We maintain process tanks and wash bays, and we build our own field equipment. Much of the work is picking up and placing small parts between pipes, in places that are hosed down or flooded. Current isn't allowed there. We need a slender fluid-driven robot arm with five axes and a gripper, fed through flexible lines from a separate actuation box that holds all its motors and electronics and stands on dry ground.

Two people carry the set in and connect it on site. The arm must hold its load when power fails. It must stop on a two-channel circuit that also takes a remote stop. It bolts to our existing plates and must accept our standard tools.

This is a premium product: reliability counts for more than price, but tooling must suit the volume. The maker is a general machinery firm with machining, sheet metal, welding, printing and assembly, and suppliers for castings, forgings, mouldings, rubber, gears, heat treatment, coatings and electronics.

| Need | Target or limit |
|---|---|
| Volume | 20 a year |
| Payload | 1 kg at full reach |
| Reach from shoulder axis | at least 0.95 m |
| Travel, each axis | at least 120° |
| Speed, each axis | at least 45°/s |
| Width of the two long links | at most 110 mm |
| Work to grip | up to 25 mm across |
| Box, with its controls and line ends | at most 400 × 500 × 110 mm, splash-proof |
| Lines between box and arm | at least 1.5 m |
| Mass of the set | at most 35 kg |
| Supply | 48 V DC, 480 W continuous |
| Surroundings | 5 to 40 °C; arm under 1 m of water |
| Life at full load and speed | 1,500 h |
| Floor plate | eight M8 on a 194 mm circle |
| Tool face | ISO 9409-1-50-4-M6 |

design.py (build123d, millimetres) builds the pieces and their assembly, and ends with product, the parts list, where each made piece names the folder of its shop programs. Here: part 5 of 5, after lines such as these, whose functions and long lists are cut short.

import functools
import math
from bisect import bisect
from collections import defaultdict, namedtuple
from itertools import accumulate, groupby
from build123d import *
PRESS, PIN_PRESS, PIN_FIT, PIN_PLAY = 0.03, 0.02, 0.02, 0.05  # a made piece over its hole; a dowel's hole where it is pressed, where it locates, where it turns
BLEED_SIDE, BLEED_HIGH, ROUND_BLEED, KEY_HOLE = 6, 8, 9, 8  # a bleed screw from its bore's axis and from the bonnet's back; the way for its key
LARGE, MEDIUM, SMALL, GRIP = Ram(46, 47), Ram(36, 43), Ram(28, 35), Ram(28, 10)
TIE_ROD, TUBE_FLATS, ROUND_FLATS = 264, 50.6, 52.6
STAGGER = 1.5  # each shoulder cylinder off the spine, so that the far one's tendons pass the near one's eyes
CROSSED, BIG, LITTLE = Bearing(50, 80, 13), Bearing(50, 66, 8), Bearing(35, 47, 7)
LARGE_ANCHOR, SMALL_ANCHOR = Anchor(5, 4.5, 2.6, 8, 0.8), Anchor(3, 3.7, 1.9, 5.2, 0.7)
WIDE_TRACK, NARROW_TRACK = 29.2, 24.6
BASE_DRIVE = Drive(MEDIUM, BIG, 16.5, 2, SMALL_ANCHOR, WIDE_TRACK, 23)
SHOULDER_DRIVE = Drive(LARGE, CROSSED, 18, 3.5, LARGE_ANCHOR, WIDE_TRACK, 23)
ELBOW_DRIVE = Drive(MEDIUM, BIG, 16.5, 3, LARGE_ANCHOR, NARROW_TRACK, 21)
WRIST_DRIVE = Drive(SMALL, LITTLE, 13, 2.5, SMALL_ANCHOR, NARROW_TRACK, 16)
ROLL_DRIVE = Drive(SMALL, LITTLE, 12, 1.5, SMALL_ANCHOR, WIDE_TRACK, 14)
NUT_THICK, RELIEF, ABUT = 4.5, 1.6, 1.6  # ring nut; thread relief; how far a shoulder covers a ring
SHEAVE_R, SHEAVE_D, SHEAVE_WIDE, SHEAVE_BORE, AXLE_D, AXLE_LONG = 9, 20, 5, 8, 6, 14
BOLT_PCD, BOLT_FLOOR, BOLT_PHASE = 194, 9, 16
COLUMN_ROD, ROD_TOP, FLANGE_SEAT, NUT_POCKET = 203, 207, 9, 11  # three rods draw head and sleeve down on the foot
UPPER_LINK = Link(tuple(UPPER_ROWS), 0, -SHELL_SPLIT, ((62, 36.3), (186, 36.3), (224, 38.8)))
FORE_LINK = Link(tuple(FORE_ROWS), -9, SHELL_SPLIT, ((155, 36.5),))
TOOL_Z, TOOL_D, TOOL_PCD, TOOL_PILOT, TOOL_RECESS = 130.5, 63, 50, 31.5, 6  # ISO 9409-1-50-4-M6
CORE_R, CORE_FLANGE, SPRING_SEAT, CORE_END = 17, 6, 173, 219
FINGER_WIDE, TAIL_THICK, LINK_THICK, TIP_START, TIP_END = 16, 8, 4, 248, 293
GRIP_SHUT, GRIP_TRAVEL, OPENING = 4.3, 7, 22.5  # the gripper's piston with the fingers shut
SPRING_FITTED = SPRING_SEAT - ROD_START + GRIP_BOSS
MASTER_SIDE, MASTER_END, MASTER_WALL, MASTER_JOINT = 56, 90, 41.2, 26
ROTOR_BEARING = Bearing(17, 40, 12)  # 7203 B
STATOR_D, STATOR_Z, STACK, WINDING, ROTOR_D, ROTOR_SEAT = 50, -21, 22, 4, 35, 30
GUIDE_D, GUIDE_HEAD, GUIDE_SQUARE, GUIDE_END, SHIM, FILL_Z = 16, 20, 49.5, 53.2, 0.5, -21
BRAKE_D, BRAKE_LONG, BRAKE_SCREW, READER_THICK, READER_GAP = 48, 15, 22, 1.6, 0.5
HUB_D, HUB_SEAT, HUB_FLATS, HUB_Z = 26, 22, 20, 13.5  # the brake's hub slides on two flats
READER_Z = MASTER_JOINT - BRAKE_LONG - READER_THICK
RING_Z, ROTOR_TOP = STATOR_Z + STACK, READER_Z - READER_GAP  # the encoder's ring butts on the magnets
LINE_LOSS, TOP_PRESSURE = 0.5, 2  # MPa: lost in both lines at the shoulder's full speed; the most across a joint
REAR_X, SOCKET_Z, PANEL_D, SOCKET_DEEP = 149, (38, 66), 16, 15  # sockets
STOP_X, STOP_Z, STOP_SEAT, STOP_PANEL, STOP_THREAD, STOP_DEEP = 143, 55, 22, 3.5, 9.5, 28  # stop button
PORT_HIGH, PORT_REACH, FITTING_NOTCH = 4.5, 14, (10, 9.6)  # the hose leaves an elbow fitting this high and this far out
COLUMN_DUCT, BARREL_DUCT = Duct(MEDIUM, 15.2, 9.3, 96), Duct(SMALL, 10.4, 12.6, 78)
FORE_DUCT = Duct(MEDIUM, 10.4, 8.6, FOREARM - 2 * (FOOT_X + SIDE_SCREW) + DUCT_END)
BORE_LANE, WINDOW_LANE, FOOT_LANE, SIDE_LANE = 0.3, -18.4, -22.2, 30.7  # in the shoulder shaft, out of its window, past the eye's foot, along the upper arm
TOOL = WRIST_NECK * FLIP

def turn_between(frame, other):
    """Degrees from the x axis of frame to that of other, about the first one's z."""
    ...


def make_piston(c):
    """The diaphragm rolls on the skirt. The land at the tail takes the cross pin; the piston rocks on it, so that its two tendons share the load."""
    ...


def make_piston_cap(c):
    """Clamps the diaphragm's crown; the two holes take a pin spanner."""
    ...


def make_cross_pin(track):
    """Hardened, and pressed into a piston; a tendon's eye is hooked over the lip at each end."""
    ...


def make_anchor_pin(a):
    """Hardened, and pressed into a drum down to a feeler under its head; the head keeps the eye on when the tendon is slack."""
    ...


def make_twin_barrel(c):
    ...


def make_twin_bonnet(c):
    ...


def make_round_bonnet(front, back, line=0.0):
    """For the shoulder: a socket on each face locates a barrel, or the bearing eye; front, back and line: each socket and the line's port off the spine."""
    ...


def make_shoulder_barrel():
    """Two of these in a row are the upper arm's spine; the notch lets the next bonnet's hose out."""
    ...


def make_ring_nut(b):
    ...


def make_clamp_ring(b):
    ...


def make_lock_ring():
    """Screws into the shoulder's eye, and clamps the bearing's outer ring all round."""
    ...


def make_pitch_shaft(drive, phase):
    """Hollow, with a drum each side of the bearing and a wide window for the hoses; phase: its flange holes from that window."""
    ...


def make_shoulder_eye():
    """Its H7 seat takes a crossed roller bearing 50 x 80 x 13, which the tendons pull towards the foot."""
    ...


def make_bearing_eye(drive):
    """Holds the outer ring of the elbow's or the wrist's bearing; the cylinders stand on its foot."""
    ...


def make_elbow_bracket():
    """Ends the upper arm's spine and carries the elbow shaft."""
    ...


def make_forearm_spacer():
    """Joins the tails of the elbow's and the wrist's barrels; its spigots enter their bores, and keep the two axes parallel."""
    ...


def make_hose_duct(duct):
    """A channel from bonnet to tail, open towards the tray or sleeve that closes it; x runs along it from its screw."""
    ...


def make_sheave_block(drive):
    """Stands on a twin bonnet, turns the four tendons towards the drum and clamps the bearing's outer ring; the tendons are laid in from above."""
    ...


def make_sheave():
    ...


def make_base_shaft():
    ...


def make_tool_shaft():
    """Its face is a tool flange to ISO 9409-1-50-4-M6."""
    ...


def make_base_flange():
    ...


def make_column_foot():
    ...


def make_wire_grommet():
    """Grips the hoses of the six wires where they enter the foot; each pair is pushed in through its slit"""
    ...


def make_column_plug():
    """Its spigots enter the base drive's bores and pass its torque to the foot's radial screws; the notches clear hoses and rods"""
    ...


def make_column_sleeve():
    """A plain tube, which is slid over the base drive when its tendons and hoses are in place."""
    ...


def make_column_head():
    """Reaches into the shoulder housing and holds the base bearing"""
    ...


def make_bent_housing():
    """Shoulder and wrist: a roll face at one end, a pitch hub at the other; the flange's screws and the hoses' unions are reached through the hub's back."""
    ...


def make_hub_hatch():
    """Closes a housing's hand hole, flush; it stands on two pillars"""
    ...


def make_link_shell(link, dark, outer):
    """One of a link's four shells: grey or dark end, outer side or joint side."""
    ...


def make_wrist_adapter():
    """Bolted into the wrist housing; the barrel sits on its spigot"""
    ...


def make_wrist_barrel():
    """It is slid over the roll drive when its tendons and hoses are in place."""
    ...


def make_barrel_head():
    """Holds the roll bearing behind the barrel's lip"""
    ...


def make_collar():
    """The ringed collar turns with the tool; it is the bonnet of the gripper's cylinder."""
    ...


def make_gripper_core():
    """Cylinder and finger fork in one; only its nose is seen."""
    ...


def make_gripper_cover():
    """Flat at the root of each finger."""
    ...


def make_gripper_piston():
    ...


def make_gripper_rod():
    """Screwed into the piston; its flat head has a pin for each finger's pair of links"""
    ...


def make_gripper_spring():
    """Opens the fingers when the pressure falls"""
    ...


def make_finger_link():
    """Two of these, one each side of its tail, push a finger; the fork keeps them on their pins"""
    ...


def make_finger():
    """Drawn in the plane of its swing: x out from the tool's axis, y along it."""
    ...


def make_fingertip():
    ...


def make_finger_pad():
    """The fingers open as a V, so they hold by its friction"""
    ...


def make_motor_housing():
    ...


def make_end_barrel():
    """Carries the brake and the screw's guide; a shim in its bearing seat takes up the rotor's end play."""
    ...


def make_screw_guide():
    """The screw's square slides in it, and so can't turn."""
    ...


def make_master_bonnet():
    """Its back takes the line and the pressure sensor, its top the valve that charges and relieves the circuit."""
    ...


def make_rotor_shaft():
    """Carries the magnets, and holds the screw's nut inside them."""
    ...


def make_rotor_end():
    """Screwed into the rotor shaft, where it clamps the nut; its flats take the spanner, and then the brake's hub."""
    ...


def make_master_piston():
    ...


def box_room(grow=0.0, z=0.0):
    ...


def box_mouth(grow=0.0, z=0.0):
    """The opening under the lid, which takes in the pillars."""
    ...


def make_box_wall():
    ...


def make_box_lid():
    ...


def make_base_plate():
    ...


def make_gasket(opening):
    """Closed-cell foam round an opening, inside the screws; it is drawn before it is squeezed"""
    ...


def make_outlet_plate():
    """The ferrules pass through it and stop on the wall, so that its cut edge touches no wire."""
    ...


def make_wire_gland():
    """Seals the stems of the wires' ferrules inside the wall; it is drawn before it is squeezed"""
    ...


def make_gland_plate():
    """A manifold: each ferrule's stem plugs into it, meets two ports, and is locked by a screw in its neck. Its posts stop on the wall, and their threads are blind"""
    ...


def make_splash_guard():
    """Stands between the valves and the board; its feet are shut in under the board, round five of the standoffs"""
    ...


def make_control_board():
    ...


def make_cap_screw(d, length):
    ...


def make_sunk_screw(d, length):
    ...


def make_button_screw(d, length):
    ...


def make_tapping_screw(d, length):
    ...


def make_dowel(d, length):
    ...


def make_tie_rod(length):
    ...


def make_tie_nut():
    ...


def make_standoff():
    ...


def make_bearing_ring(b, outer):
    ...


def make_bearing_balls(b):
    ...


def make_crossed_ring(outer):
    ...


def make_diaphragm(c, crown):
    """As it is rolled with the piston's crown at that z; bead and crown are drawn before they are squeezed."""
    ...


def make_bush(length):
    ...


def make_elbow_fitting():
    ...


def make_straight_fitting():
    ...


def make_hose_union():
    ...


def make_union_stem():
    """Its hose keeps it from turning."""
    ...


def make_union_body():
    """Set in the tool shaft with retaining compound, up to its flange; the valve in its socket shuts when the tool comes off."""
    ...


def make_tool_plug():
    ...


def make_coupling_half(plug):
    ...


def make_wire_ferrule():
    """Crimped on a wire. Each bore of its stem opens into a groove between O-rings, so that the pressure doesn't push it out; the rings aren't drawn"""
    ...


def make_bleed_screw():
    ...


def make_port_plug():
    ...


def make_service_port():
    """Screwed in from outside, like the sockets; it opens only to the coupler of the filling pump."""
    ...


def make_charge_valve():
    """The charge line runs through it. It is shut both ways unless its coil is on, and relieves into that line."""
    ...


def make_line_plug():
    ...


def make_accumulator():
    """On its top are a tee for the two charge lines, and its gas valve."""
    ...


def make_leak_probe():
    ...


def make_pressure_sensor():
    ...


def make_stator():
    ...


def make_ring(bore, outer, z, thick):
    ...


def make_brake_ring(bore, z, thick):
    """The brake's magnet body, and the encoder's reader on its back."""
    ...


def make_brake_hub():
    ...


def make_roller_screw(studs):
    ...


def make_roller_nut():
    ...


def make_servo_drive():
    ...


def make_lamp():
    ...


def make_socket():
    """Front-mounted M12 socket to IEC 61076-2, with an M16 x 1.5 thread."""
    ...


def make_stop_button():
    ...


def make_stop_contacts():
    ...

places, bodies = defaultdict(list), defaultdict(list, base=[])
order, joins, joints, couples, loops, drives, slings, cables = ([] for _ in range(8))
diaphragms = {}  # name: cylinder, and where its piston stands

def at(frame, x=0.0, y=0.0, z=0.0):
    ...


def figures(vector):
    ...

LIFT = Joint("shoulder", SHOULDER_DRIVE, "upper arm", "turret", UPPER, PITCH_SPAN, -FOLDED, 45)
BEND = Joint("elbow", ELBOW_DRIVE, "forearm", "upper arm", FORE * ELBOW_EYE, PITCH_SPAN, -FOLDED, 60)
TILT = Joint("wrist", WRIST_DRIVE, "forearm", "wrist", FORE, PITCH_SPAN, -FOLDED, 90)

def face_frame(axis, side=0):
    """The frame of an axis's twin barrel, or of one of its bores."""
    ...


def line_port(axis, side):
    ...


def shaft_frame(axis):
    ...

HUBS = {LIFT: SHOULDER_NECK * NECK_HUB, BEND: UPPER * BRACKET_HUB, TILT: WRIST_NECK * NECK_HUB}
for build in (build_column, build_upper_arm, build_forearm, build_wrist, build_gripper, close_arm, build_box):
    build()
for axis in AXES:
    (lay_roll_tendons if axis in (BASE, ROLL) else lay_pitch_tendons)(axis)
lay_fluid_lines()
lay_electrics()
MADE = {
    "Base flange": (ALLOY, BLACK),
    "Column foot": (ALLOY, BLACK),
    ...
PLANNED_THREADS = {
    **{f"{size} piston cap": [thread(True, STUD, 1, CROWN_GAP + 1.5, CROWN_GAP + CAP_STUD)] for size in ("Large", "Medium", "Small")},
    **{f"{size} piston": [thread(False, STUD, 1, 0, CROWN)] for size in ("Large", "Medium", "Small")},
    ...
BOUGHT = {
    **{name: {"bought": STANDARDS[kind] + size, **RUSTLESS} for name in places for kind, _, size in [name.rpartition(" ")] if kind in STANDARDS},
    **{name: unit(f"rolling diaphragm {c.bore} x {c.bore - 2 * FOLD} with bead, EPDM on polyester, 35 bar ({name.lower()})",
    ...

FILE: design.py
def hub_phase(axis):
    return turn_between(shaft_frame(axis), HUBS[axis])


def bleeding(axis, side):
    """The way of the liquid from a cylinder's fitting, through its chamber, to the bleed screw."""
    c, frame = axis.drive.cylinder, face_frame(axis, side)
    ends = at(line_port(axis, side), PORT_REACH - 1, 0, PORT_HIGH), at(frame, side * BLEED_SIDE, c.half - PORT_HIGH - 2, BLEED_HIGH - c.bonnet)
    return {"of": "water", "bar": 10 * TOP_PRESSURE, "in": figures(ends[0]), "out": figures(ends[1]), "bore": 2.5}


def copies(name, shape):
    return [place * shape for place in places[name]]


if __name__ == "__main__":
    assembly = Compound(children=[
        *copies("Base flange", make_base_flange()),  # Base flange
        *copies("Column foot", make_column_foot()),  # Column foot
        *copies("Column plug", make_column_plug()),  # Column plug
        *copies("Wire grommet", make_wire_grommet()),  # Wire grommet
        *copies("Column sleeve", make_column_sleeve()),  # Column sleeve
        *copies("Column head", make_column_head()),  # Column head

        *copies("Column duct", make_hose_duct(COLUMN_DUCT)),  # Column duct
        *copies("Base shaft", make_base_shaft()),  # Base shaft
        *copies("Base sheave block", make_sheave_block(BASE_DRIVE)),  # Base sheave block
        *copies("Bent housing", make_bent_housing()),  # Bent housing
        *copies("Hub hatch", make_hub_hatch()),  # Hub hatch
        *copies("Shoulder shaft", make_pitch_shaft(SHOULDER_DRIVE, hub_phase(LIFT))),  # Shoulder shaft
        *copies("Shoulder eye", make_shoulder_eye()),  # Shoulder eye
        *copies("Shoulder lock ring", make_lock_ring()),  # Shoulder lock ring
        *copies("Shoulder barrel", make_shoulder_barrel()),  # Shoulder barrel
        *copies("Round bonnet", make_round_bonnet(STAGGER, 0, WINDOW_LANE)),  # Round bonnet
        *copies("Offset bonnet", make_round_bonnet(-STAGGER, STAGGER)),  # Offset bonnet
        *copies("Elbow bracket", make_elbow_bracket()),  # Elbow bracket
        *copies("Upper arm grey cover", make_link_shell(UPPER_LINK, dark=False, outer=True)),  # Upper arm grey cover
        *copies("Upper arm grey tray", make_link_shell(UPPER_LINK, dark=False, outer=False)),  # Upper arm grey tray
        *copies("Upper arm dark cover", make_link_shell(UPPER_LINK, dark=True, outer=True)),  # Upper arm dark cover
        *copies("Upper arm dark tray", make_link_shell(UPPER_LINK, dark=True, outer=False)),  # Upper arm dark tray
        *copies("Elbow shaft", make_pitch_shaft(ELBOW_DRIVE, hub_phase(BEND))),  # Elbow shaft
        *copies("Elbow eye", make_bearing_eye(ELBOW_DRIVE)),  # Elbow eye
        *copies("Forearm spacer", make_forearm_spacer()),  # Forearm spacer
        *copies("Forearm duct", make_hose_duct(FORE_DUCT)),  # Forearm duct
        *copies("Wrist eye", make_bearing_eye(WRIST_DRIVE)),  # Wrist eye
        *copies("Forearm grey cover", make_link_shell(FORE_LINK, dark=False, outer=True)),  # Forearm grey cover
        *copies("Forearm grey tray", make_link_shell(FORE_LINK, dark=False, outer=False)),  # Forearm grey tray
        *copies("Forearm dark cover", make_link_shell(FORE_LINK, dark=True, outer=True)),  # Forearm dark cover
        *copies("Forearm dark tray", make_link_shell(FORE_LINK, dark=True, outer=False)),  # Forearm dark tray
        *copies("Wrist shaft", make_pitch_shaft(WRIST_DRIVE, hub_phase(TILT))),  # Wrist shaft
        *copies("Wrist adapter", make_wrist_adapter()),  # Wrist adapter
        *copies("Wrist barrel", make_wrist_barrel()),  # Wrist barrel
        *copies("Barrel head", make_barrel_head()),  # Barrel head
        *copies("Barrel duct", make_hose_duct(BARREL_DUCT)),  # Barrel duct
        *copies("Roll sheave block", make_sheave_block(ROLL_DRIVE)),  # Roll sheave block
        *copies("Sheave", make_sheave()),  # Sheave
        *copies("Tool shaft", make_tool_shaft()),  # Tool shaft
        *copies("Large ring nut", make_ring_nut(BIG)),  # Large ring nut
        *copies("Small ring nut", make_ring_nut(LITTLE)),  # Small ring nut
        *copies("Large clamp ring", make_clamp_ring(BIG)),  # Large clamp ring
        *copies("Small clamp ring", make_clamp_ring(LITTLE)),  # Small clamp ring
        *copies("Medium barrel", make_twin_barrel(MEDIUM)),  # Medium barrel
        *copies("Medium bonnet", make_twin_bonnet(MEDIUM)),  # Medium bonnet
        *copies("Small barrel", make_twin_barrel(SMALL)),  # Small barrel
        *copies("Small bonnet", make_twin_bonnet(SMALL)),  # Small bonnet
        *copies("Large piston", make_piston(LARGE)),  # Large piston
        *copies("Medium piston", make_piston(MEDIUM)),  # Medium piston
        *copies("Small piston", make_piston(SMALL)),  # Small piston
        *copies("Large piston cap", make_piston_cap(LARGE)),  # Large piston cap
        *copies("Medium piston cap", make_piston_cap(MEDIUM)),  # Medium piston cap
        *copies("Small piston cap", make_piston_cap(SMALL)),  # Small piston cap
        *copies("Long cross pin", make_cross_pin(WIDE_TRACK)),  # Long cross pin
        *copies("Short cross pin", make_cross_pin(NARROW_TRACK)),  # Short cross pin
        *copies("Large anchor pin", make_anchor_pin(LARGE_ANCHOR)),  # Large anchor pin
        *copies("Small anchor pin", make_anchor_pin(SMALL_ANCHOR)),  # Small anchor pin
        *copies("Collar", make_collar()),  # Collar
        *copies("Gripper core", make_gripper_core()),  # Gripper core
        *copies("Gripper cover", make_gripper_cover()),  # Gripper cover
        *copies("Gripper piston", make_gripper_piston()),  # Gripper piston
        *copies("Gripper rod", make_gripper_rod()),  # Gripper rod
        *copies("Gripper spring", make_gripper_spring()),  # Gripper spring
        *copies("Finger link", make_finger_link()),  # Finger link
        *copies("Finger", make_finger()),  # Finger
        *copies("Fingertip", make_fingertip()),  # Fingertip
        *copies("Finger pad", make_finger_pad()),  # Finger pad
        *copies("Motor housing", make_motor_housing()),  # Motor housing
        *copies("End barrel", make_end_barrel()),  # End barrel
        *copies("Screw guide", make_screw_guide()),  # Screw guide
        *copies("Master bonnet", make_master_bonnet()),  # Master bonnet
        *copies("Rotor shaft", make_rotor_shaft()),  # Rotor shaft
        *copies("Rotor end", make_rotor_end()),  # Rotor end
        *copies("Master piston", make_master_piston()),  # Master piston
        *copies("Base plate", make_base_plate()),  # Base plate
        *copies("Base gasket", make_gasket(box_room)),  # Base gasket
        *copies("Box wall", make_box_wall()),  # Box wall
        *copies("Outlet plate", make_outlet_plate()),  # Outlet plate
        *copies("Wire gland", make_wire_gland()),  # Wire gland
        *copies("Gland plate", make_gland_plate()),  # Gland plate
        *copies("Splash guard", make_splash_guard()),  # Splash guard
        *copies("Lid gasket", make_gasket(box_mouth)),  # Lid gasket
        *copies("Box lid", make_box_lid()),  # Box lid
        *copies("Control board", make_control_board()),  # Control board
        *copies("Base diaphragm", make_diaphragm(*diaphragms["Base diaphragm"])),  # Base diaphragm
        *copies("Shoulder diaphragm plus", make_diaphragm(*diaphragms["Shoulder diaphragm plus"])),  # Shoulder diaphragm plus
        *copies("Shoulder diaphragm minus", make_diaphragm(*diaphragms["Shoulder diaphragm minus"])),  # Shoulder diaphragm minus
        *copies("Elbow diaphragm plus", make_diaphragm(*diaphragms["Elbow diaphragm plus"])),  # Elbow diaphragm plus
        *copies("Elbow diaphragm minus", make_diaphragm(*diaphragms["Elbow diaphragm minus"])),  # Elbow diaphragm minus
        *copies("Wrist diaphragm plus", make_diaphragm(*diaphragms["Wrist diaphragm plus"])),  # Wrist diaphragm plus
        *copies("Wrist diaphragm minus", make_diaphragm(*diaphragms["Wrist diaphragm minus"])),  # Wrist diaphragm minus
        *copies("Roll diaphragm", make_diaphragm(*diaphragms["Roll diaphragm"])),  # Roll diaphragm
        *copies("Gripper diaphragm", make_diaphragm(*diaphragms["Gripper diaphragm"])),  # Gripper diaphragm
        *copies("Master diaphragm", make_diaphragm(*diaphragms["Master diaphragm"])),  # Master diaphragm
        *copies("Shoulder master diaphragm plus", make_diaphragm(*diaphragms["Shoulder master diaphragm plus"])),  # Shoulder master diaphragm plus
        *copies("Shoulder master diaphragm minus", make_diaphragm(*diaphragms["Shoulder master diaphragm minus"])),  # Shoulder master diaphragm minus
        *copies("Elbow master diaphragm plus", make_diaphragm(*diaphragms["Elbow master diaphragm plus"])),  # Elbow master diaphragm plus
        *copies("Elbow master diaphragm minus", make_diaphragm(*diaphragms["Elbow master diaphragm minus"])),  # Elbow master diaphragm minus
        *copies("Wrist master diaphragm plus", make_diaphragm(*diaphragms["Wrist master diaphragm plus"])),  # Wrist master diaphragm plus
        *copies("Wrist master diaphragm minus", make_diaphragm(*diaphragms["Wrist master diaphragm minus"])),  # Wrist master diaphragm minus
        *copies("Grip master diaphragm plus", make_diaphragm(*diaphragms["Grip master diaphragm plus"])),  # Grip master diaphragm plus
        *copies("Shoulder bearing outer ring", make_crossed_ring(outer=True)),  # Shoulder bearing outer ring
        *copies("Shoulder bearing inner ring", make_crossed_ring(outer=False)),  # Shoulder bearing inner ring
        *copies("Large bearing outer ring", make_bearing_ring(BIG, outer=True)),  # Large bearing outer ring
        *copies("Large bearing balls", make_bearing_balls(BIG)),  # Large bearing balls
        *copies("Large bearing inner ring", make_bearing_ring(BIG, outer=False)),  # Large bearing inner ring
        *copies("Small bearing outer ring", make_bearing_ring(LITTLE, outer=True)),  # Small bearing outer ring
        *copies("Small bearing balls", make_bearing_balls(LITTLE)),  # Small bearing balls
        *copies("Small bearing inner ring", make_bearing_ring(LITTLE, outer=False)),  # Small bearing inner ring
        *copies("Rotor bearing outer ring", make_bearing_ring(ROTOR_BEARING, outer=True)),  # Rotor bearing outer ring
        *copies("Rotor bearing balls", make_bearing_balls(ROTOR_BEARING)),  # Rotor bearing balls
        *copies("Rotor bearing inner ring", make_bearing_ring(ROTOR_BEARING, outer=False)),  # Rotor bearing inner ring
        *copies("Sheave bush", make_ring(AXLE_D + PIN_PLAY, SHEAVE_BORE, -SHEAVE_WIDE / 2, SHEAVE_WIDE)),  # Sheave bush
        *copies("Lead bush", make_bush(4)),  # Lead bush
        *copies("Bearing shim", make_ring(ROTOR_BEARING.outer - 2 * ABUT, ROTOR_BEARING.outer - 0.2, 0, SHIM)),  # Bearing shim
        *copies("Port plug", make_port_plug()),  # Port plug
        *copies("Service port", make_service_port()),  # Service port
        *copies("Charge valve", make_charge_valve()),  # Charge valve
        *copies("Line plug", make_line_plug()),  # Line plug
        *copies("Accumulator", make_accumulator()),  # Accumulator
        *copies("Leak probe", make_leak_probe()),  # Leak probe
        *copies("Elbow fitting", make_elbow_fitting()),  # Elbow fitting
        *copies("Straight fitting", make_straight_fitting()),  # Straight fitting
        *copies("Hose union", make_hose_union()),  # Hose union
        *copies("Union body", make_union_body()),  # Union body
        *copies("Union stem", make_union_stem()),  # Union stem
        *copies("Tool plug", make_tool_plug()),  # Tool plug
        *copies("Coupling socket", make_coupling_half(plug=False)),  # Coupling socket
        *copies("Coupling plug", make_coupling_half(plug=True)),  # Coupling plug
        *copies("Bleed screw", make_bleed_screw()),  # Bleed screw
        *copies("Pressure sensor", make_pressure_sensor()),  # Pressure sensor
        *copies("Stator", make_stator()),  # Stator
        *copies("Rotor", make_ring(ROTOR_SEAT, ROTOR_D, STATOR_Z, STACK)),  # Rotor
        *copies("Roller screw", make_roller_screw(studs=2)),  # Roller screw
        *copies("Roller nut", make_roller_nut()),  # Roller nut
        *copies("Gripper roller screw", make_roller_screw(studs=1)),  # Gripper roller screw
        *copies("Gripper roller nut", make_roller_nut()),  # Gripper roller nut
        *copies("Brake", make_brake_ring(HUB_D + 0.4, MASTER_JOINT - BRAKE_LONG, BRAKE_LONG)),  # Brake
        *copies("Brake hub", make_brake_hub()),  # Brake hub
        *copies("Encoder ring", make_ring(ROTOR_SEAT, ROTOR_D, RING_Z, ROTOR_TOP - RING_Z)),  # Encoder ring
        *copies("Encoder reader", make_brake_ring(HUB_SEAT + 1.5, READER_Z, READER_THICK)),  # Encoder reader
        *copies("Servo drive", make_servo_drive()),  # Servo drive
        *copies("Wire ferrule", make_wire_ferrule()),  # Wire ferrule
        *copies("Lamp", make_lamp()),  # Lamp
        *copies("Supply socket", make_socket()),  # Supply socket
        *copies("Data socket", make_socket()),  # Data socket
        *copies("Stop socket", make_socket()),  # Stop socket
        *copies("Stop button", make_stop_button()),  # Stop button
        *copies("Stop button nut", make_ring(PANEL_D, 20, -STOP_PANEL - 4, 4)),  # Stop button nut
        *copies("Stop button contacts", make_stop_contacts()),  # Stop button contacts
        *copies("Standoff", make_standoff()),  # Standoff
        *copies("Tie rod", make_tie_rod(TIE_ROD)),  # Tie rod
        *copies("Column rod", make_tie_rod(COLUMN_ROD)),  # Column rod
        *copies("Tie nut", make_tie_nut()),  # Tie nut
        *copies("Black screw 3x20", make_button_screw(3, 20)),  # Black screw 3x20
        *copies("Button screw 3x6", make_button_screw(3, 6)),  # Button screw 3x6
        *copies("Button screw 5x12", make_button_screw(5, 12)),  # Button screw 5x12
        *copies("Cap screw 2.5x25", make_cap_screw(2.5, 25)),  # Cap screw 2.5x25
        *copies("Cap screw 3x6", make_cap_screw(3, 6)),  # Cap screw 3x6
        *copies("Cap screw 3x8", make_cap_screw(3, 8)),  # Cap screw 3x8
        *copies("Cap screw 3x10", make_cap_screw(3, 10)),  # Cap screw 3x10
        *copies("Cap screw 3x12", make_cap_screw(3, 12)),  # Cap screw 3x12
        *copies("Cap screw 3x16", make_cap_screw(3, 16)),  # Cap screw 3x16
        *copies("Cap screw 3x35", make_cap_screw(3, 35)),  # Cap screw 3x35
        *copies("Cap screw 3x40", make_cap_screw(3, 40)),  # Cap screw 3x40
        *copies("Cap screw 3x45", make_cap_screw(3, 45)),  # Cap screw 3x45
        *copies("Cap screw 3x50", make_cap_screw(3, 50)),  # Cap screw 3x50
        *copies("Cap screw 4x6", make_cap_screw(4, 6)),  # Cap screw 4x6
        *copies("Cap screw 4x10", make_cap_screw(4, 10)),  # Cap screw 4x10
        *copies("Cap screw 4x20", make_cap_screw(4, 20)),  # Cap screw 4x20
        *copies("Cap screw 4x30", make_cap_screw(4, 30)),  # Cap screw 4x30
        *copies("Cap screw 4x40", make_cap_screw(4, 40)),  # Cap screw 4x40
        *copies("Cap screw 4x50", make_cap_screw(4, 50)),  # Cap screw 4x50
        *copies("Cap screw 4x75", make_cap_screw(4, 75)),  # Cap screw 4x75
        *copies("Cap screw 4x90", make_cap_screw(4, 90)),  # Cap screw 4x90
        *copies("Cap screw 4x100", make_cap_screw(4, 100)),  # Cap screw 4x100
        *copies("Cap screw 5x16", make_cap_screw(5, 16)),  # Cap screw 5x16
        *copies("Cap screw 6x25", make_cap_screw(6, 25)),  # Cap screw 6x25
        *copies("Dowel 5x12", make_dowel(5, 12)),  # Dowel 5x12
        *copies("Dowel 3x10", make_dowel(3, 10)),  # Dowel 3x10
        *copies("Dowel 6x24", make_dowel(6, 24)),  # Dowel 6x24
        *copies("Hardened dowel 4x16", make_dowel(4, 16)),  # Hardened dowel 4x16
        *copies("Hardened dowel 4x24", make_dowel(4, 24)),  # Hardened dowel 4x24
        *copies("Hardened dowel 6x14", make_dowel(6, 14)),  # Hardened dowel 6x14
        *copies("Sealing screw 4x12", make_sunk_screw(4, 12)),  # Sealing screw 4x12
        *copies("Sunk screw 3x5", make_sunk_screw(3, 5)),  # Sunk screw 3x5
        *copies("Sunk screw 3x8", make_sunk_screw(3, 8)),  # Sunk screw 3x8
        *copies("Sunk screw 3x10", make_sunk_screw(3, 10)),  # Sunk screw 3x10
        *copies("Sunk screw 3x12", make_sunk_screw(3, 12)),  # Sunk screw 3x12
        *copies("Sunk screw 4x12", make_sunk_screw(4, 12)),  # Sunk screw 4x12
        *copies("Tapping screw 2.2x9.5", make_tapping_screw(2.2, 9.5)),  # Tapping screw 2.2x9.5
        *copies("Tapping screw 2.9x13", make_tapping_screw(2.9, 13)),  # Tapping screw 2.9x13
    ])

    product = {
        "name": "Fluid-driven robot arm with actuation box",
        "yearly": 20,
        "pieces": {
            **{name: {"folder": name.lower().replace(" ", "_"), "material": material, "finish": finish,
            **({"threads": PLANNED_THREADS[name]} if name in PLANNED_THREADS else {})} for name, (material, finish) in MADE.items()},
            **BOUGHT,
        },
        "bodies": dict(bodies),
        "joins": joins,
        "joints": joints,
        "stops": [{"joint": "grip", "at": -GRIP_TRAVEL, "between": ["Gripper rod-1", "Gripper core-1"]}],
        "couples": couples,
        "loops": loops,
        "slings": slings,
        "springs": [{"copy": "Gripper spring-1", "from": ["tool", figures(at(TOOL, z=SPRING_SEAT))],
                "to": ["gripper piston", figures(at(TOOL, z=SPRING_SEAT - SPRING_FITTED))]}],
        "drives": drives,
        "tools": [{"on": "Fingertip-1", "at": figures(at(TOOL, z=TIP_END - 15)), "payload_kg": 1}],
        # 48 V, 10 A (15 A peak) comes from outside to the supply socket, and over the red and the black lead to the control board: 15 A blade fuse, surge diode, two soft-starting transistor switches in series.
        # 48 V switched: a purple cable (power and CAN) from the board to each of the six servo drives, 3 A each, 12 A peak.
        # Each servo drive feeds its motor (orange), its 24 V brake (black) and charge valves (blue), and at 5 V its encoder and its pressure sensors (grey).
        # 12 V and 3.3 V are made on the board, for the stop circuit, the processor, the lamp (thin red and black leads) and the leak probe (white), which stops the arm.
        # Each of the two stop channels holds one switch on. Both run in series from the board through the stop button, on through the stop socket and back (three yellow cables of two cores).
        # So the drives have power only with a pendant or guard switch plugged in, which stands outside the arm's reach; without power brakes and valves shut. The green cable is CAN to the data socket.
        "cables": cables,
        "order": order,
        "show": [
            {"light": True, "move": {"base": 65, "shoulder": 45, "elbow": 85, "wrist": 15, "grip": -GRIP_TRAVEL}, "seconds": 1.5},
            {"move": {"shoulder": 10, "elbow": 70, "wrist": 0}, "seconds": 0.8},
            {"move": {"grip": 0}, "seconds": 0.6},
            {"move": {"base": 40, "shoulder": 72, "elbow": 100, "wrist": 75}, "seconds": 1.4},
            {"move": {"base": 15, "shoulder": 10, "elbow": 70, "wrist": 0, "roll": 70}, "seconds": 1.2},
            {"move": {"grip": -GRIP_TRAVEL}, "seconds": 0.6},
            {"move": {"base": 0, "shoulder": 0, "elbow": 0, "roll": 0, "grip": 0}, "seconds": 1.4},
        ],
        "stands": False,
        "mounted": ["Base flange-1", "Base plate-1"],  # the flange is bolted down; the box only stands on the bench
        "spec": {
            "grams": 27000,
            "volts": 48,
            "watts": 480,
            "flows": [bleeding(TILT, 1)],
            "mates": [["Base flange-1", f"PCD {BOLT_PCD}"], ["Tool shaft-1", f"PCD {TOOL_PCD}"]],
        },
    }
